**Who needs it**
- A line integrator is equipping one aluminium service centre. It needs the exit section of a stop-and-go cut-to-length line. This takes strip from a looping pit, films and cuts it, and delivers square packs on pallets.

**What it handles**
- Aluminium strip 0.8 to 2.5 mm thick and 350 to 1,400 mm wide; yield from 120 MPa, shear strength up to 200 MPa.
- Sheets 500 to 2,800 mm long, within ±0.5 mm, with no scratches.
- 12 sheets a minute at 2,800 mm.
- Packs up to 450 mm high; 4 t with pallet.
- Protective film on the top face.

**What it must fit**
- Pass line 1,580 mm above the floor, set by the leveller.
- The site's wooden pallets, 2,800 × 1,440 × 165 mm. At least four empties wait in reserve and are changed with no truck inside the fence.
- Film rolls 450 mm in diameter, 1,500 mm wide, on 76 mm cores.
- 400 V three-phase, 30 kW; shop air at 6 bar.

**Site limits**
- Floor 20 × 7 m, including everything that moves; headroom 3.5 m.
- The site crane lifts 2.5 t.
- Dry indoor hall, two shifts.

**People**
- Operators reach the feed from both sides, with 300 kg allowed on each. The near side must also bring them and their tools up from a step of at most 450 mm.
- Handrails 1,100 mm high, also round the pit. Anything that lifts people keeps the crushing gaps of EN 1570-1.

**Business**
- Six lines a year, built to order.
- Middle price: downtime costs the customer more than steel, but there is no budget for show.
- The maker builds welded steel machinery. Six lines pay for no moulds, dies or patterns, and a small crew erects each one with ordinary tools.

The designer's answer:

**What the strip and the pack ask**

The heaviest strip weighs 2.5 × 1.4 × 2.7 = 9.5 kg/m. At 12 sheets a minute, feeding, cutting and dropping share 5.0 s. The hardest loads are the 4 t pack on its lift and the full film roll, 213 kg, which must start and stop with every sheet.

**Where packs and pallets cross**

If packs left straight on, they would meet the empty pallets coming in. I send packs out sideways to the near side and bring pallets in from the far end, so their ways meet only on the lift. Feeder and shear stand on one welded box base of 20 and 25 mm plate. Once the cut is square to the feed, reamed dowels fix both.

**Bringing strip out of the pit without a set**

Seventeen rollers carry the strip up, eleven of them on a curve. The strip bends round a radius of 1,220 mm, so its skin sees 70,000 × 1.25 / 1,221 = 72 MPa, well under yield. Half that radius would reach about 143 MPa and leave a curl. A hydraulic apron lifts the first nose on to the curve, then hangs plumb behind the strip.

**Feeding to half a millimetre**

A gripper carriage would need a 2.8 m stroke and lose over two seconds returning. Two urethane-covered rolls of 200 mm feed without end. At 1.57 m/s and 2.5 m/s², 2.8 m takes 2.8/1.57 + 1.57/2.5 = 2.4 s.

Two air cylinders give a nip of 14.7 kN. This bends the 178 × 12.5 tube by about 0.17 mm over 1.6 m, which the 11 mm cover absorbs. The rolls open 4.5 mm for threading, so their gears are module 6: the tip circles still overlap by 7.6 mm when open. The drive gives 680 N m. Accelerating strip, film and rolls takes roughly 100; drag over the table is not worked out, so I keep the margin.

Rolls can creep, so a separate measuring wheel, 500 mm round and with 10,000 pulses, reads 0.05 mm a pulse. The film roll needs 5.6 kg m² × 2.5/0.225 = 62 N m of braking at that ramp; its air brake gives up to 150.

**Cutting**

A straight blade would cut the whole width at once: 2.5 × 1,400 × 200 = 700 kN. At 1.5° of rake the force is 2.5² × 200 / (2 × tan 1.5°) = 24 kN. Two 63 mm cylinders give 112 kN at 180 bar, and a flow divider keeps them level. A crank press would be quicker, but the pile lift needs oil anyway.

The ram is a 39 mm S355 plate boxed with 20 mm plate, ground after welding, in bronze gibs with 0.03 mm of play on each face. The blade gap is 0.15 mm, 6 % of the thickest strip, set by peeled shims. On 0.8 mm strip it is 19 %, so the burr there is to be tested, and the shims set closer if it scratches. Blades are O1 steel at 59 HRC with two edges each. Six springs hold the sheet with 2.8 kN before the cut.

**Dropping sheets without scratching**

Magnets cannot hold aluminium, and vacuum belts would need cups and valves for every width. Instead, two rails hang under a gantry, with swinging flaps that carry the sheet's edges on polyamide rollers. The flaps drop away, the sheet falls 121 mm, and tampers and an end stop square it.

Opposite-hand screws joined by one chain move both rails together. A 1.5 kW motor gives 12 kN, while the rails run on ball bushes and ask only for friction. The end stop has its own screw and 2 kN.

**Lowering and sending out 4 t**

Four lifting columns would need four drives kept in step. A scissor needs one cylinder and fits under the rollers. At its lowest the cylinder's lever is 597 mm against 2,374 for the table, a ratio of 3.98. With about 1 t of table, 5,000 × 9.81 × 3.98 = 195 kN; the 140 mm cylinder gives 277. Travel is 545 mm.

Each roller lane has a 210 N m drive, or 4.7 kN at the roller's rim. A 4 t pack at an assumed 5 % resistance needs 2 kN.

**Empty pallets**

Forks hold five pallets. The stack sinks on to the track, the forks withdraw, rise one pallet and lift the other four. Stack and carriage, about 0.75 t, need 7.4 kN of the cylinder's 12.5 at 40 bar. A chain pusher with 3.4 kN moves one 95 kg pallet, at most 0.4 kN of friction, in two strokes.

**People at the feed**

The near platform is a scissor lift. With 500 kg of deck and load it needs 500 × 9.81 × 7.4 = 36 kN at the bottom; the cylinder gives 56. Its arms pass 36 mm apart and 50 from the channels. The far platform is fixed and has a ladder.

**Making six a year**

Frames are laser-cut plate and sawn hollow section, welded in jigs and painted. They are S235, with S355 where lifts, ram and rolls carry load. This asks for flat profiles, square tube ends and few sections. Seats that must align are ground, bored or reamed after welding. Each gib and shear side is reamed as one. Bearings, cylinders, screws, rollers, chains and geared motors are bought.

**Cables, assembly and service**

Leads meet in a terminal box on the base's far wall and run along the floor; those of the lift table's motors lie in a loop that gives its travel. The magazine frame and pallet track go down first, then base, feeder, film stand, shear and roller table. Pile lift and conveyor follow, then gantry and rails, platforms and guards. The film roll's spindle drops into chucks that open by hand; its core chucks need a hex key. Bolted chocks block both scissor lifts for work beneath.

**Check against the brief**

- Strip and sheet range: guides and stacker close to 300 mm and the guides open to 1,450; the stop covers 400 to 3,500. Met for size, missed for short sheets. A 500 mm sheet rests on only 190 mm of track and a ramp: its middle is 250 mm from the cut and the track starts at 310, so its tail tips down. A short track on each flap, before the first tamper hanger, must carry the sheet from well short of 250. The ramp ends 5 mm before that hanger, so it has to move toward the shear to make room; how near to the cut the track may start, with the tail still free to sink with the blade, has to be found by trial.
- No scratches: missed for full-width strip up to about 1 mm. It bellies on to the pile, though the face it touches is filmed, or at first on to the pallet, which is covered with card before it goes into the magazine. Will the buyer let it rub there? If not, air must be blown under such sheets, by a fan still to be sized. Thicker strip is to be tested.
- Length ±0.5 mm: to be tested.
- Rate: 2.4 + 0.4 cutting + 0.3 opening + 0.2 falling + 0.3 closing = 3.6 s. Valve delays are to be tested.
- Packs: a pile of 535 mm still passes under the tampers' shoes, met. The lift has the force for 4 t; the frames under that load are to be tested.
- Pallets: five in reserve, and forks and pusher change them without a truck, met. The site's fence must let a truck refill the magazine from outside. Pass line: 1,580 mm, met. Film: the stand takes rolls of 450 × 1,500 mm on 76 mm cores, met, and the upper feed roll presses the film on to the top face. But it overhangs the strip by 50 to 575 mm a side and can stick to the lower roll: edge knives must be added, or narrower rolls asked of the buyer.
- Floor: 17.9 × 6.1 m with the forks out, height 3.13 m, met without the control cabinet, which stands apart.
- Crane: the base is heaviest at 2.2 t, met.
- Power: motors total 25.2 kW at their shafts without any fan, but their losses and the controls come on top, so the 30 kW isn't shown to suffice. The draw of all that runs at once has to be worked out, then measured. The nip's force is reckoned at the shop's 6 bar; the air used is still to be summed.
- Two shifts: 12 × 60 × 16 is about 11,500 strokes a day. The fatigue life of ram, springs and flaps must be calculated.
- Access: the step of 395 mm is met, though tall. The lift has the force for 300 kg; the 5 mm decks are to be tested. The near one's plate spans 590 mm between its channels. On half a metre of it, 300 kg puts 2,943 × 590 / 4 / (500 × 5² / 6) = 208 MPa in the plate, against a yield of 235. The far deck's inner edge lies 255 mm beyond its joist and takes 2,943 × 255 / (500 × 5² / 6) = 360 MPa, past that yield, so missed: the edge needs a bearer. Rails are 1,100 mm high but incomplete, so missed. The far deck's upstream end is open for 455 mm and its downstream end for 205. Beside the feed servo its inner edge also stands 270 mm off the base, over a length of 590; rails must close all three. At the pit's downstream end 233 mm lie open on each side between the end post and the roller table, so the rails there must reach further in. Upstream 2,050 mm are open, and where a rail can cross there has to be worked out from the leveller's end and the height of the hanging strip. The near deck leaves an open gap of about 340 mm to the roller table. A fixed rail there would bar operators from the feed, so it needs a gate that opens only once the deck is up and a flap bridges the gap; both move with the deck, so their crushing gaps have to be worked out. The gaps at the lift's arms follow EN 1570-1; full conformity is to be assessed.
- Price: not costed.

Other trade-offs: a new gib must be set and reamed in its place. The upper roll's bearings have 1 mm of play so that they cannot bind. A roller track may need its ledge holes opened. The conveyor's last bearer overhangs its leg by 550 mm, so a second tube doubles it.

**Open edges and tipping sheets**

None of these changes is in the model that follows. The rails, the near deck's gate and flap, the bearer and the short tracks hold up its release, and so do the film's edges, the sums for power, air and fatigue, and the buyer's answer on the rubbing.

design.py (build123d, millimetres) builds the pieces and their assembly, and ends with product, the parts list, where each made piece names the folder of its shop programs. Part 1 of 9:

FILE: design.py
"""Exit section of a cut-to-length line: loop table, feeder, shear, gantry stacker, conveyor and pallet magazine."""

import math
from collections import namedtuple
from itertools import accumulate

from build123d import *


def grid(dx, dy):
    """Four holes about a middle."""
    return [(i * dx / 2, j * dy / 2) for i in (-1, 1) for j in (-1, 1)]


def pair(dx, dy=0):
    return [(-dx / 2, -dy / 2), (dx / 2, dy / 2)]


# x runs with the strip from the first pit post, y across from the centre line. A side is -1 (near) or 1 (far).
SIDES = (-1, 1)
PASS_LINE = 1580
HANDRAIL = 1100

# Stock sections: width, height, wall
RAIL_TUBE = (40, 40, 2.5)
THIN_TUBE = (25, 25, 2)
TUBE_60 = (60, 60, 4)
TUBE_80 = (80, 80, 5)
TUBE_100 = (100, 100, 6)
TUBE_120 = (120, 120, 8)
LIGHT_CHANNEL = (50, 100, 6)
HEAVY_CHANNEL = (60, 120, 10)

# Fasteners by thread size
PITCH = {4: 0.7, 5: 0.8, 6: 1, 8: 1.25, 10: 1.5, 12: 1.75, 14: 2, 16: 2, 20: 2.5, 24: 3}
CLEAR = {3: 3.2, 4: 4.5, 5: 5.5, 6: 6.6, 8: 9, 10: 11, 12: 13.5, 14: 16, 16: 17.5, 20: 22}
HEX_HEAD = {6: (10, 4), 8: (13, 5.3), 10: (16, 6.4), 12: (18, 7.5), 14: (21, 8.8), 16: (24, 10), 20: (30, 12.5)}  # ISO 4017
CAP_HEAD = {3: (5.5, 2.5), 4: (7, 3), 5: (8.5, 4), 6: (10, 5), 8: (13, 6), 10: (16, 8), 12: (18, 10), 16: (24, 14)}  # ISO 4762
WIDE_WASHER = {8: (8.4, 24, 2), 10: (10.5, 30, 2.5), 12: (13, 37, 3), 20: (21, 60, 4)}  # ISO 7093
PIN_BOLT = {20: 8, 30: 12, 50: 20}  # the bolt that keeps a pin of that diameter
KEY = {20: (6, 2.5, 3.5), 25: (8, 3, 4), 50: (14, 3.5, 5.5)}  # DIN 6885: width, height over the shaft, depth of the seat
BUSH = {30: 34, 50: 55}  # ISO 3547: outside diameter by bore. They run dry and bear 140 MPa; the pile lift's floor pivots put 72 on them
PIN_PLAY, SLIP_FIT, EYE_GAP = 0.08, 0.03, 0.5
ANCHOR_HOLE, BAR_LEAD_IN = 15, 2
DOWEL, DOWEL_OVER, DOWEL_SEAT = (10, 40), 0.01, 9.97  # ISO 8734, m6: it is pressed into the outer piece, and is a push fit in the inner
NUT_M20 = (30, 18)  # ISO 4032
LEVELLER_HEIGHT = 60
FRAME_FOOT = (70, 70, 12)
SENSOR, SENSOR_BOLTS = (24, 70, 40), pair(0, 56)

# Bought units
Flanged = namedtuple("Flanged", "bore length width bolts bolt flange hub rim height grub")  # ISO 3228
UCFL204 = Flanged(20, 113, 60, 90, 10, 11, 25.5, 29, 33, 6)
UCFL205 = Flanged(25, 130, 68, 99, 14, 13, 27, 34, 36, 6)
UCFL206 = Flanged(30, 148, 80, 117, 14, 13, 31, 40, 40, 6)
Geared = namedtuple("Geared", "flange bolts bolt thick box depth motor length hub")
SMALL_DRIVE = Geared(100, 80, 8, 10, 60, 110, 104, 230, 32)
MID_DRIVE = Geared(190, 164, 10, 15, 130, 150, 138, 320, 40)
Ram = namedtuple("Ram", "tube rod pin eye closed")  # oil cylinder with an eye at each end
Air = namedtuple("Air", "side height bolts bolt rod")  # ISO 21287 short-stroke cylinder
DRIVE_SHAFT, DRIVE_SHAFT_LENGTH = 25, 66
DRIVE_WALL = 10  # the plates that carry the geared motors
CHAIN_PITCH, CHAIN_WIDTH, CHAIN_HEIGHT, TOOTH_WIDTH, SPROCKET_TEETH = 15.875, 19.6, 14.7, 9, 12  # ISO 606 10B
CHAIN_RADIUS = CHAIN_PITCH / 2 / math.sin(math.pi / SPROCKET_TEETH)
CHAIN_ROWS = (14, 38)  # from the wall that carries the drive
SPROCKET_GAP, SPROCKET_LENGTH, SPROCKET_HUB, SPROCKET_SCREW = 6, 50, 45, 44
SHORT_CHAIN = 12 * CHAIN_PITCH
Lead = namedtuple("Lead", "d body length flange thick bolts bolt")  # ISO 2904 screw with a flanged bronze nut
TR20 = Lead(20, 28, 40, 50, 10, 39, 5)
TR30 = Lead(30, 40, 50, 66, 14, 53, 6)
TR40 = Lead(40, 52, 65, 84, 14, 68, 6)  # the end stop's screw turns at 171 rpm and would whirl at 300

# Machine base under feeder and shear
BASE_X, BASE_HALF, BASE_TOP, BASE_WALL, BASE_LID = (5400, 7380), 880, 1300, 20, 25
BASE_RIBS_X, ANCHOR_LUGS_X = (6770,), (5560, 6900)
SOLE = 20  # sole plates of feeder and shear
TABLE_BOLTS = [(side * 835, z) for side in SIDES for z in (580, 900, 1220)]
FEEDER_BOLTS_X, FEEDER_BOLT_Y = (5480, 6350, 6860), 835
SHEAR_BOLTS = [(7140, 750), (7140, 830), (7200, 750)]
FEEDER_DOWEL_X, SHEAR_DOWEL = 6600, (7190, 805)  # reamed through sole and base once the cut is square to the feed
BRACKETS_X, BRACKET_BOLTS, BRACKET_Z = (4990, 6400), grid(70, 440), 1000  # under the far platform
TERMINAL_BOX, TERMINAL_BOX_AT, TERMINAL_BOLTS = (600, 400, 120), (5800, 600), grid(500, 300)
EARTH_AT = (6200, 200)
VALVES, VALVES_AT, VALVE_BOLTS = (260, 110, 80), (6590, 1120), pair(230)

# Roll feeder
INNER = 780  # from the centre line to the cheeks and side plates
IDLER_D, IDLER_FACE = 40, 1540
IDLER_Z = PASS_LINE - IDLER_D / 2
FEEDER_PLATE, FEEDER_X, TOWER_END, TOWER_TOP = 20, (5400, 6960), 6200, 1850
ROLL_X, ROLL_D, ROLL_FACE, ROLL_TUBE, ROLL_GAP = 6050, 200, 1530, (177.8, 12.5), 0.3
ROLLS_Z = (PASS_LINE - ROLL_D / 2, PASS_LINE + ROLL_D / 2 + ROLL_GAP)
NIP_STROKE, NIP_OVERTRAVEL = 5, 0.5  # the rods' nuts are set so that the pistons don't bottom as the covers give on the thinnest strip
ROLL_RELEASE = NIP_STROKE - NIP_OVERTRAVEL  # the gears stay 7 deep in mesh, and on strip of 3 their contact ratio is 1.2
# Each roll is welded and stress relieved; then its journals, and last its cover, are ground between centres.
JOURNAL, JOURNAL_END, JOURNAL_PLUG, JOURNAL_ROOT, ROLL_DISC = 60, 50, 180, 70, 25
UCF212 = Flanged(JOURNAL, 175, 125, 143, 16, 20, 48, 76, 69, 10)
TAKE_UP, TAKE_UP_WAIST, TAKE_UP_GROOVE, TAKE_UP_DROP, TAKE_UP_HEAD, TAKE_UP_GRUB = (146, 44), 129.6, 22, 75, 119, 32  # UCT212
TAKE_UP_PLAY = 1  # between the floors of its grooves and the side plate's ways, which are kept free of paint and greased
TAKE_UP_WAY = TAKE_UP_WAIST + TAKE_UP_PLAY
TAKE_UP_EYE, TAKE_UP_WALL, TAKE_UP_WINDOW = 35, 19, (64, 32)  # its plain cored hole, and the window for the nut
NIP, NIP_THREAD = Air(135, 91, 110, 10, 25), 75
CAP, CAP_BOLTS = (300, 150, 20), pair(230)
GEAR_MODULE, GEAR_TEETH, GEAR_SHIFT, GEAR_WIDTH, GEAR_Y, GEAR_BACKLASH = 6, 33, 0.2, 50, 875, 0.3
GUARD_RADIUS, GUARD_Y, GUARD_POSTS, GUARD_POSTS_Z, GUARD_SHEET = 145, (806, 960), pair(250), 1630, 2
GUARD_LOW = BASE_TOP + 50 - ROLLS_Z[1]
SERVO = Geared(280, 230, 16, 20, 190, 195, 190, 420, 75)
SERVO_Y = 890
GEAR_KEY, DRIVE_KEY, KEY_END = 40, 125, 5
FEEDER_IDLERS = [(5480, IDLER_Z), (5750, IDLER_Z), (5440, 1660), (5450, 1770)]
FEEDER_TIES = [(5620, 1400), (6550, 1400), (5640, 1800)]
PASS_TABLE, STRIP_SENSOR_Y = 10, 130
LINER, LINER_LENGTH, FALL = 1, 375, 1  # the tables are lined with phenolic laminate, and each joint falls in the feed's direction
ENTRY_TOP, BED = PASS_LINE - FALL - LINER, PASS_LINE - 2 * FALL  # tops of the entry plate, and of the lower beam with its blades
GUIDE_LIP, FLARE = (55, 4), 25  # length, thickness and slope
AIR_40, AIR_REACH = Air(56, 80, 38, 5, 16), 17  # of the measuring wheel and the tampers; how far its rod stands out when it is drawn in
MEASURE_D, MEASURE_LIFT, MEASURE_OUT = 159, 20, 25  # the wheel goes 500 mm round
MEASURE_X, MEASURE_SHELF, MEASURE_OFFSET = FEEDER_IDLERS[1][0], PASS_LINE + ROLL_GAP + MEASURE_D + 30 + MEASURE_OUT + AIR_REACH, 40

# Film applicator
LEDGE_X, LEDGE_TOP, LEDGE_EDGE = (5330, 5900), 1590, 985
STAND_LEGS_X, STAND_Y, STAND_TOP, STAND_END, STAND_FOOT, STAND_BOLTS = (5390, 5840), 940, 2140, 6120, (120, 80, 10), pair(94)
FILM_X, FILM_Z, FILM_D, FILM_WIDTH, FILM_CORE, SPINDLE = 5745, 2330, 450, 1500, 76, 40
PILLOW_Y, PILLOW_HEIGHT, PILLOW_BOLTS, PILLOW_WIDTH = 850, 50, pair(137), 54  # the safety chucks' housings
CHUCK_HEAD, CHUCK_POCKET = (110, 34), 25
SPINDLE_HALF = PILLOW_Y - PILLOW_WIDTH / 2 - 5 - CHUCK_HEAD[1] + CHUCK_POCKET - 0.5
FILM_IDLER = (5915, 1800)  # the film runs from under its roll, over this idler and round the upper feed roll, behind the measuring wheel
# The feed ramps at 2.5 m/s2, for which the full roll (5.6 kg m2) needs 62 N m of its brake; an emergency stop in 0.3 s needs 130.
BRAKE_Y, BRAKE_BOLTS = 930, pair(160)
CHUCK = 60

# Guillotine
CUT_X, SHEAR_X, SHEAR_HALF, SHEAR_TOP, SHEAR_PLATE = 7390, (7230, 7490), 860, 2410, 25
SHEAR_IN = SHEAR_HALF - SHEAR_PLATE
SHEAR_SOLE_X = 7100
BLADE, BLADE_BOLTS = (520, 100, 25), (-175, 0, 175)  # three to a row, each with two edges
BLADES_Y = [k * BLADE[0] for k in (-1, 0, 1)]
RAKE, BLADE_GAP, BLADE_OPEN, STROKE = 1.5, 0.15, 46, 80
RAM_X, RAM_TOP, RAM_SHELF, RAM_SHELF_X = CUT_X + BLADE_GAP + BLADE[2], 2020, 1920, 7245
# Ram and lower beam are stress relieved after welding, and then ground flat where blades and gibs bear
FACE_STOCK, RAM_STOCK = 0.5, 40
RAM_PLATE = RAM_STOCK - 2 * FACE_STOCK
RAM_FLOOR, RAM_WALL, RAM_BOX_HALF, RAM_RIBS_Y = 1785, 20, 750, (-725, -260, 260, 725)  # plate, shelf, floor and web close to a box
BLADE_SHIM = FACE_STOCK  # behind each lower blade, a pack of leaves 0.05 thick sets the gap to the gauge, and evens it along the cut
BEAM_FACE, BLADE_SEAT, FACE_BAR = CUT_X - BLADE[2] - BLADE_SHIM, (30, 20), RAM_SHELF - RAM_FLOOR - 2 * RAM_WALL
SHEAR_RAM, SHEAR_RAMS_Y, SHEAR_RAM_X, SHEAR_LUG = Ram(75, 35, 30, 35, 360), 500, 7360, 50
GIB, GIB_Z, GIB_BOLTS = (25, 40, 400), 1640, (60, 130, 200, 270, 340)
# The gibs are set to the ram with feelers and bolted up, and side and gib are drilled and reamed as one, to the dowel's seat.
# Each gib is then marked for its place, and taken off to have its two holes eased to the push fit with a hand reamer
GIB_PLAY, GIB_DOWELS, GREASE_Z = 0.03, (25, 375), (1735, 1875)
HOLD_X, HOLD_Z, HOLD_BAR, HOLD_PAD, HOLD_RODS_Y, HOLD_ROD = 7360, 1605, (40, 30, 1500), 8, range(-650, 651, 260), 20
HOLD_SPRING, HOLD_WIRE, HOLD_COILS, HOLD_PRELOAD = 40, 5.5, 28, 60  # the springs are that much longer when free
COVER_TOP, COVER_SCREWS_Z, COVER_SHEET = SHEAR_TOP - SHEAR_PLATE, (1680, 2000, 2320), 2.5
ENTRY_SLOT, EXIT_SLOT, HOSE_NOTCH = 8, 40, (75, 32)  # over the pass line; no finger passes the entry slot
EYES = [(7335, side * y) for side in SIDES for y in (560, 690)]

# Curved roller table
CURVE_X, CURVE_RADIUS, CURVE_STEP, CURVE_ROLLERS = 4490, 1200, 6.75, 11
CURVE_Z = IDLER_Z - CURVE_RADIUS
FLAT_PITCH, FLAT_ROLLERS = 130, 6
LADDER_X, LADDER_TOP, LADDER_PITCH, LADDER_RODS, LADDER_ROD = 3400, 510, 122, 5, 25
CHEEK, CHEEK_RIM, CHEEK_NOSE, CHEEK_FLANGE = 12, 18, (3235, 545, 720), 15
TABLE_WALL_X, TABLE_WALL_TOP, TABLE_FOOT = 4380, 1250, (150, 1760, 12)
TABLE_ANCHORS = pair(0, 1660)
TABLE_TIES = [(3800, 800), (4150, 1280), (5100, 1380)]

# Threading apron and its cylinder on the far cheek
APRON_PIVOT, APRON_SHAFT, APRON_ARM, APRON_LENGTH, APRON_Y = (3350, 610), 30, (70, 40, 3), 910, 745
APRON_DROOP, APRON_LOWEST = 29, 90  # while the line runs it hangs plumb in the pit, with shaft and rod behind the strip
CRANK, CRANK_ANGLE, CRANK_Y, CRANK_PLATE = 150, -100, 835, 20
APRON_RAM, APRON_RAM_REAR, APRON_RAM_Y = Ram(50, 25, 20, 25, 450), (3905, 640), 875

# Strip guides
GUIDES_X = [CURVE_X + (k + 0.5) * FLAT_PITCH for k in range(3)]
GUIDE_D, GUIDE_Y, GUIDE_SHUT = 50, 750, 175
GUIDE_SCREW_Z, GUIDE_ROD_Z, GUIDE_ROD, GUIDE_ARM_Z, GUIDE_ARM = 1370, 1440, 30, 1480, 20
GUIDE_BLOCK, GUIDE_BLOCK_BOLTS, GUIDE_BLOCK_X = (70, 50, 145), pair(44), GUIDES_X[0] + FLAT_PITCH / 2
HANDWHEEL_Y = 850

# Exit conveyor and the roller table of the pile lift: two lanes of chain-driven rollers
ROW_PITCH = SHORT_CHAIN
FIXED_ROWS = [-3585 + k * ROW_PITCH for k in range(14)]
LIFT_ROWS = [FIXED_ROWS[-1] + k * ROW_PITCH for k in range(1, 11)]
ROLLER_Z, ROLLER_D, ROLLER_AXLE = 690, 89, 25
SIDE_BOX, SIDE_BOX_X = (100, 300, 8), 7450
STRINGER_Z, WEB_TOP = 470, 729
LANE = 1860
LANES_X = [SIDE_BOX_X + SIDE_BOX[0] / 2 + k * (LANE + DRIVE_WALL) for k in range(2)]
WEBS_X = [x + LANE for x in LANES_X]
CONVEYOR_END = WEBS_X[1] + DRIVE_WALL
STRINGER_LEAD, STRINGER_TAIL = 70, 95  # beyond the first and the last roller
CASING = (60, 60, 5)
CASING_BOLT_Z = 695
CHAIN_COVER, COVER_TAB, ROLLER_NOSE = (60, 5), (40, 50, 3), 4  # over the chains between the lanes; the rollers' ends are chamfered for the pallets that slide in
PALLET_RAMP, PALLET_RAMPS_Y = (150, 40, 20), (-500, 0, 500)  # they lift a low bearer over the table's casing
PACK_STOP, PACK_STOP_REACH = 15, 140  # the end plates reach in front of the pallet's first and third bearers
BEAM_BLOCK = (60, 40, 100)
PALLET_GUIDE_Y, PALLET_GUIDE_Z = 730, STRINGER_Z + SIDE_BOX[1] + BEAM_BLOCK[1] + TUBE_60[1] / 2  # a rail on the table leads the pallet in, and stops a pack that is run the wrong way
PACK_SENSORS_Y, SENSOR_PLATE = [FIXED_ROWS[k] + ROW_PITCH / 2 for k in (0, 7)], (50, 80, 8)  # they look up between the rollers
BEARERS_Y = (-3590, -2210, -1330)
CONVEYOR_LEGS_X = (SIDE_BOX_X, WEBS_X[0] + DRIVE_WALL / 2, CONVEYOR_END - 40)
LEG_PLATE, INNER_LEG_X = 20, 8000  # the last bearer's first leg stands back from the gangway, and a tube on top doubles its overhang

# Scissor lifts: fixed pivot, half width, channel, arm length, depth and end radius, end and middle pins, rise as drawn, cylinder pins, ties,
# gaps between the arms and to the channels, and the stubs' collars
Scissor = namedtuple("Scissor", "x y half channel length depth end pin middle block bolt rows rise ram rear front reach beam tie end_tie tie_plate ends gaps collar")
ARM_PLATE = 25
PILE = Scissor(7800, 0, 480, HEAVY_CHANNEL, 2400, 180, 52, 50, 50, 160, 16, 56, 350, Ram(160, 70, 50, 60, 590), (1350, 25), (1900, 20), 110,
               (140, 140, 10), (160, 60), (200, 80, 10), 260, (-220, 2570), (0.5, 2), 80)
PILE_TRAVEL, PIVOT_TUBE = 545, (101.6, 10)  # a pile of 700 with its pallet leaves under the tampers' shoes
PLATFORM = Scissor(4800, -1480, 345, LIGHT_CHANNEL, 1540, 90, 38, 30, 30, 90, 10, 0, 1300, Ram(75, 35, 30, 35, 565), (540, 15), (1090, 40), 70,
                   (80, 80, 8), (80, 50), (80, 80, 5), 90, (-92, 1605), (36, 50), 60)  # finger and toe gaps of EN 1570-1
PLATFORM_TRAVEL, PLATFORM_TUBE = 1010, (60.3, 8)
CHANNEL_PLAY = 0.6  # wheels and blocks are sized to the channels as delivered, and chamfered to clear their root radii
CHOCK_PARK = 230  # for work under a lift, its chocks are moved from here and bolted behind the raised floor wheels

# The work
PACK = (2800, 1400, 300)
PALLET, PALLET_DECK, PALLET_BEVEL = (2800, 1440, 165), 60, (18, 7)  # the tampers' shoes slide up the deck's bevelled long edges
PALLET_BEARERS, BEARER_WIDTH = (200, 770, 2070, 2660), 80
PILE_X, PACK_Y = CUT_X, -2715
PILE_TOP = ROLLER_Z + ROLLER_D / 2 + PALLET[2] + PILE_TRAVEL  # the empty pallet starts here, and the pile sensor keeps the top sheet here

# Gantry
GANTRY_X, GANTRY_LEGS_X, GANTRY_Y, GANTRY_TOP = (6990, 11740), (7100, 11590), 1150, 1975
GANTRY_FOOT, GANTRY_ANCHORS, GANTRY_EARTH, KNEE = (220, 220, 12), pair(170, 170), (-85, 85), 290
CROSS_X, CROSS_HALF, CROSS_Z, CROSS_PAD, CROSS_BOLTS = (7790, 9420, 11060), 1240, 2110, (200, 100, 15), pair(160)
CROSS_FOOT = 12
SHAFT_OFFSET, SHAFT_Z, SHAFT_D, SHAFT_LUGS_Y = 110, 2050, 40, (-1040, -90, 90, 1040)
RAIL_OVERRUN = 14  # past the narrowest sheet, to the inner lugs
SLIDER, SLIDER_CENTRE, SLIDER_BOLTS = (102, 90, 78), 40, grid(80, 60)  # SC40UU
BEAM_BLOCKS_X = (9100, 10680)
PILE_SENSOR = (-25, 30)  # from the middle of the first cross member; it looks down on the pile between two feeds

# Stacker rails and their width screws
RAIL, RAIL_X, RAIL_Y, RAIL_SHUT, RAIL_Z, RAIL_END = (60, 140, 6), (7620, 11200), 900, 155, 1900, 12
SCREWS_X, SCREW_Z = (8700, 8700 + 88 * CHAIN_PITCH), GANTRY_TOP - TUBE_120[1] / 2
BEARING_PAD, COUPLING = 15, (50, 100)  # the far bearings sit outside their beam, next to the sprockets
WIDTH_WALL_Y = 1325  # inside face of the plate that carries the width motor
CHAIN_GUARD_X, CHAIN_GUARD_Y, CHAIN_GUARD_DROP, CHAIN_GUARD_SCREWS = (8560, 10290), (1135, 1400), 120, (8620, 9150, 9700, 10230)
CHAIN_GUARD_NOTCH = (220, 70)

# Drop flaps, tamper and end stop; a rail's own x points to the centre line
FLAP_Z, FLAP_TUBE, FLAP_X, FLAP_OPEN = 1785, (60.3, 4), (7640, 11180), 90
FLAP_LEDGE, FLAP_LEDGE_LENGTH, FLAP_GAP, FLAP_OVERHANG = (60, 60, 5), 845, 30, 160
FLAP_LEDGES_X = [CUT_X + 300 + k * (FLAP_LEDGE_LENGTH + FLAP_GAP) for k in range(4)]  # the sheet's tail is free to sink with the blade
# The sheet runs on rollers 121 over the pile; aluminium 1400 wide and up to 1 thick bellies on to it between them.
SHEET_Z, ROLLER_TRACK, TRACK_ROLLER, TRACK_SCREWS = BED - 12, (90, 20, 825), (16, 84, 33), [(30, 10 + 33 * k) for k in (2, 12, 23)]
LEDGE_Z = SHEET_Z - ROLLER_TRACK[1] - FLAP_LEDGE[2]
# Before each flap's first track, a ramp on an arm of its own lifts the drooping nose of thin strip. It is the blank of the magazine's caps
NOSE_RAMP_X, NOSE_RAMP_Z, NOSE_SLOPE = FLAP_LEDGES_X[0] - 25, SHEET_Z - 5, 15  # its high end
# Tampers and end stop meet the sheet with shoes that hang in slots and ride on the pallet; all that is rigid stays 10 above it.
SHOE, SHOE_LOW, SHOE_FLOAT, SHOE_PLAY, SHOE_PIN = 4, PILE_TOP - 4.5, 15, 0.25, 8
FLAP_ARMS_X = [x + u for x in FLAP_LEDGES_X for u in (FLAP_OVERHANG, FLAP_LEDGE_LENGTH - FLAP_OVERHANG)]
FLAP_DRIVE, FLAP_DRIVE_BOLTS, FLAP_KEY_Z = (104, 200), grid(84, 84), 34
FLAP_BUFFER, FLAP_BUFFERS = (30, 150), pair(32)  # the actuator's last 40 are its cushion unit, with a shock absorber for each end of the swing
TAMPER_Z, TAMPER_BACK, TAMPER_STROKE = SHOE_LOW + SHOE_FLOAT + 30, 69, 30
TAMPER_BAR, TAMPER_BAR_X, TAMPER_OFFSET = (30, 60, 4), (7560, 9500), 36  # the bar reaches past the middle of the longest sheet
HANGERS_X, TAMPER_PINS_X = [x - FLAP_GAP / 2 for x in FLAP_LEDGES_X[::2]], (7620, 8530, 9380)
STOP_X, STOP_SHEETS, STOP_SCREW, STOP_SCREW_Z, STOP_Z, STOP_END = 10490, (400, 3500), 120, 1840, 1852, 20
STOP_PLATE, STOP_FACE, STOP_FACE_Z, STOP_PAD_TOP = 12, (105, 205), (1620, 1720), 1600  # the face hangs clear of the roller tracks
STOP_PINS = [(u, z) for u in (125, 185) for z in (1635, 1690)]
PROFILE, PROFILE_X, PROFILE_PITCH, BLOCK, BLOCK_BOLTS = (20, 17.5), (7625, 11195), 120, (77, 44, 30), grid(36, 32)  # size 20 profile rail; the end plates stop its carriages
STOP_PAD, STOP_BLOCK_X, STOP_BLOCKS, STOP_HANGER_HALF = 15, STOP_X + 30, pair(200), 145
STOP_FACE_X = STOP_X + STOP_PAD + SHOE + SHOE_PLAY

# Pallet track and pusher
TRACK_X, TRACK_HALF, TRACK_Z, STRIP = (11660, 17495), 420, 740, (40, 10)
TRACK_LEGS_X, TRACK_TIES_X, TRACK_LOW_TIE = (12250, 14420, 15400, 17150), (12600, 13350, 13650), 300
OUTRIGGERS_X, OUTRIGGER_Y, GUIDE_POSTS_X = (12680, 13570), 850, (12760, 13120, 13480)
FENCE_X, FENCE_Y, FENCE_Z, FENCE, FENCE_FLARE, FENCE_ANGLE = (12260, 13880), PALLET_GUIDE_Y, 800, (100, 4), 200, 25
PALLET_SENSORS_X, PALLET_SENSOR_Y, PALLET_SENSOR_Z, SENSOR_POST_TOP = (12020, 11820), 890, 860, 990
PUSH_CHAIN_Y, PUSH_DRIVE_X, PUSH_CENTRES = -355, 17590, 369 * CHAIN_PITCH
# A first stroke of 2000 takes the pallet by its second bearer; the pawls duck back under the others, and a full stroke takes it by the last.
# The pile lift stands level with the track until that bearer has left it, then sinks so that the ram passes over its rollers.
PUSH_AXLES_X, PUSH_AXLE, PUSH_NOSE = (17090, 17440), 30, 15310
PUSH_TRAVEL = PUSH_NOSE - PILE_X - PALLET_BEARERS[-1] - BEARER_WIDTH / 2
PAWL_X, PAWL, PAWL_STOP, PAWL_SWING = PUSH_NOSE + 90, 12, (-45, 8), 16
PUSH_TUBE, PUSH_HEAD_X, PUSH_HEAD_HALF, PUSH_CHEEK = (80, 40, 4), PAWL_X - 22, 285, (100, 44, 12)  # two pawls 600 apart keep the pallet square
DOG, DOG_BOLTS, CHAIN_GUIDE, CHAIN_GUIDE_X = 8, [(50, 0), (82, 0)], (25, 10), (11850, 17450)
IDLER_THREAD = LIGHT_CHANNEL[2] + LEG_PLATE  # the idler's stud goes through the channel's web into a leg plate that is welded behind it
PUSH_TONGUE, HOME_OVERRUN = 80, 10  # the motor plate's fork is welded between the channel's flanges, and its root stops the rear axle
OVERRUN = 20  # past the end of the pusher's travel, to its stops
WHEEL_STOP = 40
STOP_REACH = (WHEEL_STOP + LIGHT_CHANNEL[1]) / 2 - LIGHT_CHANNEL[2]  # from the middle of a stop to the wheel that meets it
PUSH_STOP_X = PUSH_AXLES_X[0] - PUSH_TRAVEL - OVERRUN - STOP_REACH
PUSH_Z = TRACK_Z + PUSH_AXLE / 2 + RAIL_TUBE[1] / 2

# Pallet magazine
MAGAZINE_X, MAGAZINE_Y, POST_TOPS = (14230, 17530), (-900, 970), (2720, 2900)
MAGAZINE_CROSS_Z, MAGAZINE_BRACE, MAGAZINE_FOOT, MAGAZINE_ANCHORS, MAGAZINE_EARTH = (150, 2450), 530, (200, 100, 12), pair(150), (-62, 32)
SILL_Z, SIDE_BEAMS_Z, SIDE_BRACE = 265, (950, 2290), 480
ROOF_Z, ROOF_ANGLE = 2645, 41
ROOF_PAD, ROOF_END, ROOF_BOLTS = (80, 150, 15), 12, pair(0, 116)  # the roof comes off, so that the carriage lifts out
ROOF_INSET = TUBE_80[0] / 2 + ROOF_PAD[2] + ROOF_END
MASTS_X, MAST_Y, MAST_TOP = (15175, 16525), 880, 2330
STACK_X, STACK_Z, STACK_PALLETS = 14480, 920, 5
STACK_LANDS, FORK_DROP = TRACK_Z + LIGHT_CHANNEL[1] / 2 + STRIP[1] - STACK_Z, 25  # once the stack stands on the track, the forks sink clear of its deck
STACK_TRAVEL, STACK_OVERRUN = (STACK_LANDS - FORK_DROP, 150), 5
FORK, FORKS_X, FORK_Y, FORK_TRAVEL = (80, 50, 4), (15500, 16200), (-370, 1260), 1150
FORK_Z = STACK_Z + PALLET[2] - PALLET_DECK - FORK[1] / 2
CARRIAGE_PLATE, CARRIAGE_WHEELS_Z, CARRIAGE_TIE_Z, FORK_GUIDES_Y = 15, (1250, 2000), 1210, (850, 1200)
CARRIAGE_X = (MASTS_X[0] + 55, MASTS_X[1] - 55)
WALL_X, WALL_Y, WALL_BARS_Z, SLATS_X, SLAT = (14450, 17310), 810, (1750, 1850, 2150), (14500, 15550, 16200, 17260), (100, 20, 550)
RACK_X, RACK, RACK_MODULE, PINION_Y, PINION_D = 16400, 25, 2, 1090, 50
PINION_DROP = RACK / 2 - RACK_MODULE + PINION_D / 2  # the pitch line lies one module inside the rack's tips
LINER_BOLTS, FORK_STOP_Y = pair(136), FORK_GUIDES_Y[0] - 35 - FORK_TRAVEL - 5
MAST_STOPS_Z = [z + travel + side * (STOP_REACH + STACK_OVERRUN) for z, travel, side in zip(CARRIAGE_WHEELS_Z, STACK_TRAVEL, SIDES)]
STACK_RAM_X, STACK_LUG = 15850, 70

# Lifting platform on the near side
DECK_X, DECK_PLATE, SKIRT, SKIRT_Z = (4560, 6620), 5, 4, (1275, 1530)
DECK_Z = PLATFORM.channel[1] + PLATFORM.rise
DECK_TOP = DECK_Z + DECK_PLATE
LONG_TUBE, SHORT_TUBE, GATE_GAPS = 870, 490, (25, 30)  # gates and short panels are made up from two lengths of tube
GATE_POSTS, PANEL = RAIL_TUBE[0] + sum(GATE_GAPS), SHORT_TUBE - RAIL_TUBE[0]
NEAR_GATE_X, FAR_GATE_X, FIRST_STILE_X, PANEL_START = 5630, 5840, 5920, -1690
NEAR_POSTS_X, PANEL_Y = (4600, NEAR_GATE_X, NEAR_GATE_X + LONG_TUBE + GATE_POSTS), (PANEL_START, PANEL_START + PANEL)
# Each platform has a gate between its middle and its last post, which opens inward only and shuts by its hinges' springs.
GATE_FOOT, GATE_HINGES, GATE_OPEN = HANDRAIL - LONG_TUBE - 2 * RAIL_TUBE[1], (280, 900), 90  # heights are over the deck
HINGE, HINGE_OFFSET, GATE_STOP, GATE_STOP_Z = (22, 60, 12), 5, (100, 90, 8), 720
KNEE_HEIGHT = 650
SKIRT_BOLTS = [(side * 120, z) for side in SIDES for z in (1315, 1375)]
SAFETY_EDGE, EDGE_FLANGE, LONG_EDGE_SCREWS, END_EDGE_SCREWS = 25, (2, 20), range(-900, 901, 450), (-280, 0, 280)
PENDANT, STOP_BOX, BUTTON_BOLTS = (70, 180, 50), (40, 120, 36), (pair(0, 150), pair(0, 96))
PENDANT_Z, STOP_BOX_Z = 2350, 1900
LINE_BUTTON_Z, CONVEYOR_BUTTON_Z = 1200, 605  # stop buttons at the pit, the stacker, the conveyor's end and the magazine

# Fixed platform on the far side
FAR_X, FAR_Y, FAR_Z, FAR_NOTCH = (4950, 6450), (900, 1850), 1345, (5860, 1150)
FAR_POSTS_X, FAR_RETURN_Y = (FAR_GATE_X - LONG_TUBE, FAR_GATE_X, FAR_GATE_X + SHORT_TUBE + GATE_POSTS), FAR_Y[1] - 25 - PANEL
RUNGS_Z, RUNG_SPAN, STILE_TOP = (255, 525, 795, 1065), (FIRST_STILE_X, FIRST_STILE_X + PANEL), 1440  # the ladder to its gate
JOISTS_Y = (1185, 1500, 1815)

# Guard across the strip
GUARD_X, GUARD_POSTS_Y, GUARD_TOP, GUARD_RAIL = 4625, (-1065, 1630), 2890, (30, 30, 2)
GUARD_UPRIGHTS_Y, GUARD_RAILS_Z, GATE_RAILS_Z, GATE_LOW = (-90, 865), (1710, 2300), (2130, 2700), 1480

# Railings of the looping pit
PIT_Y, PIT_PITCH, PIT_POSTS, PIT_RETURN, PIT_RETURN_Y = 1110, 850, 6, 160, 1045
PIT_FOOT, PIT_ANCHORS, KNEE_RAIL_Z, TOE_BOARD, TOE_Z = (130, 70, 12), pair(90), 590, (100, 4), 30
PIT_LENGTH = (PIT_POSTS - 1) * PIT_PITCH + 2 * PIT_RETURN + RAIL_TUBE[0]
LOOP_SCANNER_AT = (2 * PIT_PITCH, 980)  # on a far post; it sweeps down across the pit and reads the depth of the loop's bottom

# The line runs inside an interlocked fence, and its drives are fed and fused in a cabinet of their own
# Terminal box, valves and power pack behind the base
BOX_WALL, BOX_PLATE, LID_SCREWS = 1.5, (560, 340, 5), grid(577, 377)
GLAND_Y, TERMINAL_GLANDS_X, BOARD_GLANDS_X = 913, [5548 + 25 * k for k in range(13)], [5880 + 20 * k for k in range(10)]
TERMINALS, TERMINALS_AT, TERMINAL_SCREWS = (320, 50, 50), (5698, 545), pair(340)
BOARD, BOARD_AT, STANDOFF = (200, 110, 1.6), (5970, 625), 20
BOARD_SCREWS = grid(190, 100) + [(x, -36) for x in (-48, 0, 48)] + [(x, 36) for x in (-2, 38)]  # at the corners and behind the terminals
POWER_PACK, POWER_PACK_AT, OIL_PORTS_X, OIL_BLOCK_X = (800, 450, 450), (6900, 1650), [6560 + 40 * k for k in range(8)], (6520, 6880)


ON = (Align.CENTER, Align.CENTER, Align.MIN)
UNDER = (Align.CENTER, Align.CENTER, Align.MAX)
WAYS = {"+X": ((0, 1, 0), (1, 0, 0)), "-X": ((0, -1, 0), (-1, 0, 0)), "+Y": ((-1, 0, 0), (0, 1, 0)),
        "-Y": ((1, 0, 0), (0, -1, 0)), "+Z": ((1, 0, 0), (0, 0, 1)), "-Z": ((1, 0, 0), (0, 0, -1))}


def at(x, y, z, way="+Z", turn=0):
    """A place whose z points that way; lying down, its y points up."""
    return Plane((x, y, z), *WAYS[way]).location * Rot(0, 0, turn)


def out(side):
    return "+Y" if side > 0 else "-Y"


def upright(x, y, z, side, thick):
    """The place of a plate drawn in x and z, whose inner face lies y from the centre line on that side."""
    return at(x, side * y + thick * (side > 0), z, "-Y")


def over(places, points, z):
    """The places of the screws at these points, z above each of the places."""
    return [place * Pos(u, v, z) for place in places for u, v in points]


def copies(piece, places):
    return [place * piece for place in places]


def sized(points, d, x=0, y=0):
    return [(x + u, y + v, d) for u, v in points]


def rect(x0, x1, y0, y1):
    return [(x0, y0), (x1, y0), (x1, y1), (x0, y1)]


def centred(w, h):
    return rect(-w / 2, w / 2, -h / 2, h / 2)


def disc(d):
    return [(*polar(d / 2, angle), d / 2) for angle in range(0, 360, 90)]


def polar(r, angle, x=0, y=0):
    return x + r * math.cos(math.radians(angle)), y + r * math.sin(math.radians(angle))


def outline_face(points):
    """A face through the points; one with a third number is reached by an arc of that radius, turning left."""
    with BuildSketch() as face:
        with BuildLine():
            for start, end in zip(points[-1:] + points[:-1], points):
                if len(end) == 3:
                    RadiusArc(start[:2], end[:2], -end[2])
                else:
                    Line(start[:2], end)
        make_face()
    return face.sketch


def plate(outline, thick, holes=(), windows=()):
    """A cut plate on z = 0, with round holes (x, y, d) and windows."""
    shape, openings = outline_face(outline), [outline_face(window) for window in windows]
    with BuildPart() as piece:
        extrude(shape, thick, dir=(0, 0, 1))
        for opening in openings:
            extrude(opening, thick, dir=(0, 0, 1), mode=Mode.SUBTRACT)
        for d in sorted({hole[2] for hole in holes}):
            with Locations([(x, y, 0) for x, y, size in holes if size == d]):
                Cylinder(d / 2, thick, align=ON, mode=Mode.SUBTRACT)
    return piece.part


def box_tube(section, length, mitres=(0, 0)):
    """An EN 10219 hollow section along z."""
    w, h, wall = section
    with BuildPart() as piece:
        with BuildSketch(Plane.XY.offset(-w * any(mitres))):
            RectangleRounded(w, h, 2 * wall)
            RectangleRounded(w - 2 * wall, h - 2 * wall, wall, mode=Mode.SUBTRACT)
        extrude(amount=length + 2 * w * any(mitres))
        if any(mitres):
            split(bisect_by=Plane(Pos(0, 0, 0) * Rot(0, -mitres[0], 0)), keep=Keep.TOP)
            split(bisect_by=Plane(Pos(0, 0, length) * Rot(0, -mitres[1], 0)), keep=Keep.BOTTOM)
    return piece.part


def channel(section, length):
    """Along z, with its back on x = 0."""
    w, h, wall = section
    with BuildPart() as piece:
        with BuildSketch():
            Rectangle(w, h, align=(Align.MIN, Align.CENTER))
            with Locations((wall, 0)):
                Rectangle(w, h - 2 * wall, align=(Align.MIN, Align.CENTER), mode=Mode.SUBTRACT)
        extrude(amount=length)
    return piece.part


def angle_bar(section, length):
    """Along z, with its heel on the axis."""
    w, h, wall = section
    with BuildPart() as piece:
        with BuildSketch():
            Rectangle(w, wall, align=Align.MIN)
            Rectangle(wall, h, align=Align.MIN)
        extrude(amount=length)
    return piece.part


def flat_bar(w, h, length):
    with BuildPart() as piece:
        Box(w, h, length, align=ON)
    return piece.part


def round_bar(d, length, bore=0):
    with BuildPart() as piece:
        Cylinder(d / 2, length, align=ON)
        if bore:
            Cylinder(bore / 2, length, align=ON, mode=Mode.SUBTRACT)
    return piece.part


def turned(steps, bore=0, lead_in=1):
    """Steps (diameter, length) one on another along z, with a lead-in at both ends."""
    with BuildPart() as piece:
        z = 0
        for d, length in steps:
            with Locations((0, 0, z)):
                Cylinder(d / 2, length, align=ON)
            z += length
        ends = piece.edges().filter_by(GeomType.CIRCLE).group_by(Axis.Z)
        chamfer(ends[0] + ends[-1], lead_in)
        if bore:
            Cylinder(bore / 2, z, align=ON, mode=Mode.SUBTRACT)
    return piece.part


def drilled(blank, holes=(), blind=()):
    """Holes (place, d, depth) go down from their places; a blind tapped one has its core drilled three pitches deeper."""
    with BuildPart() as piece:
        add(blank)
        for place, d, depth in [*holes, *blind]:
            with Locations(place):
                Cylinder(d / 2, depth, align=UNDER, mode=Mode.SUBTRACT)
        for place, d, depth in blind:
            core = (d - PITCH[d]) / 2
            with Locations(place):
                Cylinder(core, depth + 3 * PITCH[d], align=UNDER, mode=Mode.SUBTRACT)
            with Locations(place * Pos(0, 0, -depth - 3 * PITCH[d])):
                Cone(0, core, 0.6 * core, align=UNDER, mode=Mode.SUBTRACT)
    return piece.part


def key_seated(blank, d, z, length):
    """A round-ended key seat on +x of a shaft, its middle at z."""
    with BuildPart() as piece:
        add(blank)
        with BuildSketch(Plane.YZ.offset(d / 2 - KEY[d][2])):
            with Locations((0, z)):
                SlotOverall(length, KEY[d][0], rotation=90)
        extrude(amount=d, mode=Mode.SUBTRACT)
    return piece.part


def with_key(blank, d, z, length):
    """A bought shaft comes with its key fitted on +x."""
    with BuildPart() as piece:
        add(blank)
        with Locations((d / 2, 0, z)):
            Box(2 * KEY[d][1], KEY[d][0], length)
    return piece.part


def key_bored(blank, d):
    """A bore right through, with its keyway on +x."""
    with BuildPart() as piece:
        add(blank)
        with BuildSketch():
            Circle(d / 2)
            Rectangle(d / 2 + KEY[d][1] + 0.3, KEY[d][0], align=(Align.MIN, Align.CENTER))
        extrude(amount=500, both=True, mode=Mode.SUBTRACT)
    return piece.part


def parallel_key(d, length):
    with BuildPart() as piece:
        with BuildSketch(Plane.YZ.offset(d / 2 - KEY[d][2])):
            SlotOverall(length, KEY[d][0], rotation=90)
        extrude(amount=KEY[d][1] + KEY[d][2])
    return piece.part


def lug(reach, offset, width, pin, thick):
    """An eye plate whose foot lies on x = 0."""
    r = pin + 5
    return plate([(0, -width / 2), (reach, offset - r), (reach + r, offset, r), (reach, offset + r, r), (0, width / 2)], thick, [(reach, offset, pin)])


def gusset(w, h, thick):
    return plate([(0, 0), (0, -h), (20, -h), (w, -20), (w, 0)], thick)


def headed_pin(d, grip):
    """Its head lies at z = 0 .. 8; a washer and bolt at its far end keep it in."""
    blank = turned([(d + 10, 8), (d - PIN_PLAY, grip + 0.5)])
    return drilled(blank, blind=[(at(0, 0, grip + 8.5), PIN_BOLT[d], 2 * PIN_BOLT[d] + 2)])


def pin_ends(places, grip, washer=0):
    """The places of the washers at the ends of headed pins, or of the bolts on washers of that size."""
    return over(places, [(0, 0)], grip + 8.5 + (WIDE_WASHER[washer][2] if washer else 0))


def hex_bolt(d, length):
    with BuildPart() as piece:
        with BuildSketch():
            RegularPolygon(HEX_HEAD[d][0] / 2, 6, major_radius=False)
        extrude(amount=HEX_HEAD[d][1])
        Cylinder(d / 2, length, align=UNDER)
    return piece.part


def cap_screw(d, length):
    with BuildPart() as piece:
        Cylinder(CAP_HEAD[d][0] / 2, d, align=ON)
        Cylinder(d / 2, length, align=UNDER)
        with BuildSketch(Plane.XY.offset(d)):
            RegularPolygon(CAP_HEAD[d][1] / 2, 6, major_radius=False)
        extrude(amount=-d / 2, mode=Mode.SUBTRACT)
    return piece.part


def set_screw(d, length):
    with BuildPart() as piece:
        Cylinder(d / 2, length, align=UNDER)
        with BuildSketch():
            RegularPolygon(d / 4, 6, major_radius=False)
        extrude(amount=-d / 2, mode=Mode.SUBTRACT)
    return piece.part


def washer(d):
    bore, outside, thick = WIDE_WASHER[d]
    return round_bar(outside, thick, bore)


def flanged_housing(unit, square=False):
    with BuildPart() as piece:
        with BuildSketch():
            if square:
                RectangleRounded(unit.length, unit.length, 15)
            else:
                ear = (unit.length - unit.bolts) / 2
                Polygon((-unit.bolts / 2, -ear), (0, -unit.width / 2), (unit.bolts / 2, -ear), (unit.bolts / 2, ear), (0, unit.width / 2), (-unit.bolts / 2, ear), align=None)
                with Locations(pair(unit.bolts)):
                    Circle(ear)
        extrude(amount=unit.flange)
        Cylinder(unit.width / 2 - 3, unit.hub, align=ON)
        Cylinder(unit.rim / 2 + 0.05, unit.hub, align=ON, mode=Mode.SUBTRACT)
        with Locations(grid(unit.bolts, unit.bolts) if square else pair(unit.bolts)):
            Cylinder(CLEAR[unit.bolt] / 2, unit.hub, align=ON, mode=Mode.SUBTRACT)
    return piece.part


def inner_ring(unit):
    """It slips on its shaft and is locked by grub screws, of which one of the two is drawn"""
    return drilled(round_bar(unit.rim, unit.height, unit.bore), [(at(0, unit.rim / 2, (unit.hub + unit.height) / 2, "+Y"), unit.grub, unit.rim / 2)])


def grub_thread(unit):
    return [female(unit.grub, *[(0, d / 2, (unit.hub + unit.height) / 2) for d in (unit.rim, unit.bore)])]


def grub_screws(places, unit):
    return [place * at(0, unit.bore / 2 + unit.grub, (unit.hub + unit.height) / 2, "+Y") for place in places]


def flanged_seat(unit, x, y):
    """The two tapped holes for an oval flanged bearing."""
    return sized(pair(unit.bolts), unit.bolt, x, y)


def drive_case(unit):
    """A right-angle geared motor: flange on z = 0, the motor with brake and encoder under its fan cowl toward -y."""
    mid = unit.thick + unit.depth / 2
    with BuildPart() as piece:
        with BuildSketch():
            RectangleRounded(unit.flange, unit.flange, 10)
            with Locations(grid(unit.bolts, unit.bolts)):
                Circle(CLEAR[unit.bolt] / 2, mode=Mode.SUBTRACT)
        extrude(amount=unit.thick)
        with BuildSketch(Plane.XY.offset(unit.thick)):
            RectangleRounded(unit.box, unit.flange, unit.box / 5)
        extrude(amount=unit.depth)
        with Locations(at(0, -unit.flange / 2, mid, "-Y")):
            Cylinder(unit.motor / 2 - 6, unit.length, align=ON)
        with Locations(at(0, -unit.flange / 2 - 0.6 * unit.length, mid, "-Y")):  # fan cowl
            Cylinder(unit.motor / 2, 0.4 * unit.length, align=ON)
        with Locations((0, -unit.flange / 2 - 0.3 * unit.length, mid)):  # terminal box
            Box(70, 80, unit.motor / 2 + 30, align=ON)
        Cylinder(unit.hub / 2 + 0.05, unit.thick + unit.depth, align=ON, mode=Mode.SUBTRACT)
    return piece.part


def drive_seat(unit, x, y):
    return sized(grid(unit.bolts, unit.bolts), unit.bolt, x, y)


def drive_shaft(unit):
    with BuildPart() as piece:
        Cylinder(unit.hub / 2, unit.thick + unit.depth, align=ON)
        Cylinder(DRIVE_SHAFT / 2, DRIVE_SHAFT_LENGTH, align=UNDER)
    return with_key(piece.part, DRIVE_SHAFT, -40, 40)


def drive_sleeve(unit, bore):
    return key_bored(round_bar(unit.hub, unit.thick + unit.depth), bore)


def ram_barrel(unit):
    """The rear eye lies along x at the origin, the rod leaves along z, the ports face +y."""
    start, end = 1.15 * unit.pin + 6, unit.closed - 1.15 * unit.pin - 10
    with BuildPart() as piece:
        Cylinder(unit.pin, unit.eye, rotation=(0, 90, 0))
        Box(unit.eye, 1.4 * unit.pin, start, align=ON)
        with Locations((0, 0, start)):
            Cylinder(unit.tube / 2, end - start, align=ON)
        with Locations(at(0, 0, start + 30, "+Y"), at(0, 0, end - 40, "+Y")):
            Cylinder(12, unit.tube / 2 + 12, align=ON)
        Cylinder(unit.pin / 2, unit.eye, rotation=(0, 90, 0), mode=Mode.SUBTRACT)
        with Locations((0, 0, start + 10)):
            Cylinder(unit.rod / 2 + 0.05, end, align=ON, mode=Mode.SUBTRACT)
    return piece.part


def ram_rod(unit):
    with BuildPart() as piece:
        Cylinder(unit.pin, unit.eye, rotation=(0, 90, 0))
        Box(unit.eye, 1.4 * unit.pin, 1.15 * unit.pin + 6, align=UNDER)
        with Locations((0, 0, -1.15 * unit.pin - 6)):
            Cylinder(unit.rod / 2, unit.closed - 2.3 * unit.pin - 24, align=UNDER)
        Cylinder(unit.pin / 2, unit.eye, rotation=(0, 90, 0), mode=Mode.SUBTRACT)
    return piece.part


def ram_places(rear, front, y):
    """The places of barrel and rod between two pins (x, z) that lie along y."""
    way = (front[0] - rear[0], 0, front[1] - rear[1])
    return [Plane((x, y, z), (0, 1, 0), way).location for x, z in (rear, front)]


def air_body(unit):
    """Its front face lies on z = 0; two flats on the rod keep it from turning."""
    with BuildPart() as piece:
        with BuildSketch():
            RectangleRounded(unit.side, unit.side, 8)
            with Locations(grid(unit.bolts, unit.bolts)):
                Circle(CLEAR[unit.bolt] / 2, mode=Mode.SUBTRACT)
        extrude(amount=unit.height)
        with BuildSketch():
            Circle(unit.rod / 2 + 0.05)
            Rectangle(2 * unit.rod, 0.85 * unit.rod + 0.1, mode=Mode.INTERSECT)
        extrude(amount=unit.height - 8, mode=Mode.SUBTRACT)
    return piece.part


def air_rod(unit, inside, outside):
    with BuildPart() as piece:
        with BuildSketch(Plane.XY.offset(-outside)):
            Circle(unit.rod / 2)
            Rectangle(2 * unit.rod, 0.85 * unit.rod, mode=Mode.INTERSECT)
        extrude(amount=inside + outside)
    return piece.part


def lead_nut(unit):
    """Its flange stands on z = 0, its body goes down into the wall."""
    with BuildPart() as piece:
        Cylinder(unit.flange / 2, unit.thick, align=ON)
        Cylinder(unit.body / 2, unit.length - unit.thick, align=UNDER)
        Cylinder(unit.d / 2, 3 * unit.length, mode=Mode.SUBTRACT)
        with Locations(pair(unit.bolts)):
            Cylinder(CLEAR[unit.bolt] / 2, unit.thick, align=ON, mode=Mode.SUBTRACT)
    return piece.part


def toothed(blank, rows):
    """Adds a ring of 10B sprocket teeth at each z."""
    with BuildPart() as piece:
        add(blank)
        with BuildSketch(*[Plane.XY.offset(z - TOOTH_WIDTH / 2) for z in rows]):
            Circle(CHAIN_RADIUS + 3)
            Circle(SPROCKET_HUB / 2 - 1, mode=Mode.SUBTRACT)
            with PolarLocations(CHAIN_RADIUS, SPROCKET_TEETH):
                Circle(5.2, mode=Mode.SUBTRACT)
        extrude(amount=TOOTH_WIDTH)
    return piece.part

def chain_loop(centres):
    """Round sprockets at the origin and at x = centres; its links are drawn as one band"""
    with BuildPart() as piece:
        with BuildSketch():
            with Locations((centres / 2, 0)):
                SlotCenterToCenter(centres, 2 * CHAIN_RADIUS + CHAIN_HEIGHT)
                SlotCenterToCenter(centres, 2 * CHAIN_RADIUS - CHAIN_HEIGHT, mode=Mode.SUBTRACT)
        extrude(amount=CHAIN_WIDTH / 2, both=True)
        with BuildSketch():
            with Locations((centres / 2, 0)):
                SlotCenterToCenter(centres, 2 * CHAIN_RADIUS + 6.2)
        extrude(amount=TOOTH_WIDTH / 2 + 0.3, both=True, mode=Mode.SUBTRACT)
    return piece.part


def drive_sprockets(drives):
    """The places of the sprockets on the shafts of these geared motors."""
    return [place * Pos(0, 0, -DRIVE_WALL - SPROCKET_GAP) * Rot(180, 0, 0) for place in drives]


def sprocket_screws(sprockets):
    return [place * at(0, DRIVE_SHAFT / 2 + 10, SPROCKET_SCREW, "+Y") for place in sprockets]


def make_sprocket():
    blank = toothed(round_bar(SPROCKET_HUB, SPROCKET_LENGTH), [row - SPROCKET_GAP for row in CHAIN_ROWS])
    return drilled(key_bored(blank, DRIVE_SHAFT), [(at(0, SPROCKET_HUB / 2, SPROCKET_SCREW, "+Y"), 6, SPROCKET_HUB / 2)])


def make_short_chain():
    return chain_loop(SHORT_CHAIN)


def make_bearing_20_housing():
    return flanged_housing(UCFL204)


def make_bearing_20_ring():
    return inner_ring(UCFL204)


def make_bearing_30_housing():
    return flanged_housing(UCFL206)


def make_bearing_30_ring():
    return inner_ring(UCFL206)


def make_levelling_foot():
    with BuildPart() as piece:
        Cone(45, 30, 16, align=ON)
        with Locations((0, 0, 8)):
            Cylinder(8, 8, align=ON, mode=Mode.SUBTRACT)
    return piece.part


def make_levelling_spindle():
    with BuildPart() as piece:
        with BuildSketch(Plane.XY.offset(16)):
            RegularPolygon(12, 6, major_radius=False)
        extrude(amount=14)
        with Locations((0, 0, 8)):
            Cylinder(8, 92, align=ON)
    return piece.part


def make_anchor():
    """It goes 110 into the concrete; only what stands above the floor is drawn"""
    grip = FRAME_FOOT[2]
    with BuildPart() as piece:
        Cylinder(6, grip + 20, align=ON)
        with Locations((0, 0, grip)):
            Cylinder(12, 2.5, align=ON)
        with BuildSketch(Plane.XY.offset(grip + 2.5)):
            RegularPolygon(9, 6, major_radius=False)
        extrude(amount=11)
    return piece.part


def make_frame_foot():
    return plate(centred(*FRAME_FOOT[:2]), FRAME_FOOT[2], [(0, 0, ANCHOR_HOLE)])


def make_dowel():
    return turned([(DOWEL[0] + DOWEL_OVER, DOWEL[1])])


def make_base_side():
    """The far one carries a platform bracket, the terminal box, the valves and the earth bolt; the near one is cut alike."""
    holes = sized(BRACKET_BOLTS, 12, BRACKETS_X[1], BRACKET_Z) + sized(TERMINAL_BOLTS, 8, *TERMINAL_BOX_AT) + sized(VALVE_BOLTS, 6, *VALVES_AT) + [(*EARTH_AT, 8)]
    return plate(rect(0, BASE_X[1] - BASE_X[0], 0, BASE_TOP - BASE_LID), BASE_WALL, [(x - BASE_X[0], z, d) for x, z, d in holes])


def make_base_end():
    return plate(rect(-BASE_HALF + BASE_WALL, BASE_HALF - BASE_WALL, 0, BASE_TOP - BASE_LID), BASE_WALL, sized(TABLE_BOLTS, 12))


def make_base_top():
    holes = [(x, side * FEEDER_BOLT_Y, 16) for x in FEEDER_BOLTS_X for side in SIDES] + [(x, side * y, 16) for x, y in SHEAR_BOLTS for side in SIDES]
    holes += [(x, side * y, DOWEL[0]) for x, y in ((FEEDER_DOWEL_X, FEEDER_BOLT_Y), SHEAR_DOWEL) for side in SIDES]
    return plate(rect(0, BASE_X[1] - BASE_X[0], -BASE_HALF, BASE_HALF), BASE_LID, [(x - BASE_X[0], y, d) for x, y, d in holes])


def make_base_rib():
    return box_tube((80, 40, 4), BASE_TOP)


def make_anchor_lug():
    return plate(centred(120, 80), 12, [(0, 0, ANCHOR_HOLE)])


def make_feeder_side():
    """Its origin is under the rolls. The rolls go in from above; the upper one's bearing slides in the wide part of the slot."""
    x0, x1, half, slot, low, seat = FEEDER_X[0] - ROLL_X, FEEDER_X[1] - ROLL_X, TAKE_UP_WAY / 2, JOURNAL / 2 + 3, ROLLS_Z[0], ROLLS_Z[1] - TAKE_UP_DROP - 5
    shelf, step = PASS_LINE - LINER - PASS_TABLE, TOWER_END - ROLL_X
    outline = [(x0, BASE_TOP + SOLE), (x1, BASE_TOP + SOLE), (x1, shelf), (step, shelf), (step, TOWER_TOP), (half, TOWER_TOP), (half, seat), (slot, seat),
               (slot, low - slot), (-slot, low - slot), (-slot, seat), (-half, seat), (-half, TOWER_TOP), (x0, TOWER_TOP)]
    holes = (sized(grid(UCF212.bolts, UCF212.bolts), UCF212.bolt, 0, low) + drive_seat(SERVO, 0, low)
             + sized(GUARD_POSTS, 8, 0, GUARD_POSTS_Z) + [(x - ROLL_X, z, CLEAR[8]) for x, z in [*FEEDER_IDLERS, FILM_IDLER]])
    blank = plate(outline, FEEDER_PLATE, holes, [rect(x0 + 120, -180, LEDGE_TOP + 30, TOWER_TOP - 110)])
    return drilled(blank, blind=[(at(u, TOWER_TOP, FEEDER_PLATE / 2, "+Y"), 10, 24) for u, _ in CAP_BOLTS])


def make_feeder_sole():
    holes = [(x, CLEAR[16]) for x in FEEDER_BOLTS_X] + [(FEEDER_DOWEL_X, DOWEL_SEAT)]
    return plate(rect(0, FEEDER_X[1] - FEEDER_X[0], -70, 70), SOLE, [(x - FEEDER_X[0], FEEDER_BOLT_Y - INNER - 20, d) for x, d in holes])


def make_feeder_tie():
    """It ties the feeder's sides and the roller table's cheeks, and doubles the conveyor's last bearer. The highest carries the strip sensor."""
    return drilled(box_tube((80, 80, 8), 2 * INNER), [(at(0, -40, INNER - STRIP_SENSOR_Y + v, "-Y"), 4, 8) for _, v in SENSOR_BOLTS])


def make_pass_table():
    return plate(rect(0, FEEDER_X[1] - TOWER_END - 5, -INNER - 10, INNER + 10), PASS_TABLE)


def make_table_liner():
    return plate(rect(0, LINER_LENGTH, -GUIDE_Y, GUIDE_Y), LINER)


def make_ledge():
    half = (LEDGE_EDGE - INNER - FEEDER_PLATE)
    return plate(rect(0, LEDGE_X[1] - LEDGE_X[0], 0, half), 15, [(x + u - LEDGE_X[0], STAND_Y - INNER - FEEDER_PLATE, 10) for x in STAND_LEGS_X for u, _ in STAND_BOLTS])


def make_ledge_gusset():
    return gusset(170, 150, 12)


def make_measure_shelf():
    start = FEEDER_TIES[2][0] + 40 - MEASURE_X
    return plate(rect(start, 40, -45, 45), 10, sized(grid(AIR_40.bolts, AIR_40.bolts), AIR_40.bolt) + [(0, 0, 20)])


def make_idler():
    with BuildPart() as piece:
        Cylinder(IDLER_D / 2, IDLER_FACE)
        Cylinder(8.55, IDLER_FACE, mode=Mode.SUBTRACT)
    return piece.part


def make_idler_axle():
    with BuildPart() as piece:
        Cylinder(8.5, 2 * INNER)
    return drilled(piece.part, [(at(0, 0, INNER), 8, 22), (at(0, 0, -INNER, "-Z"), 8, 22)])


def make_roll_tube():
    return round_bar(ROLL_TUBE[0], ROLL_FACE, ROLL_TUBE[0] - 2 * ROLL_TUBE[1])


def make_roll_cover():
    return round_bar(ROLL_D, ROLL_FACE - 30, ROLL_TUBE[0] + 0.1)
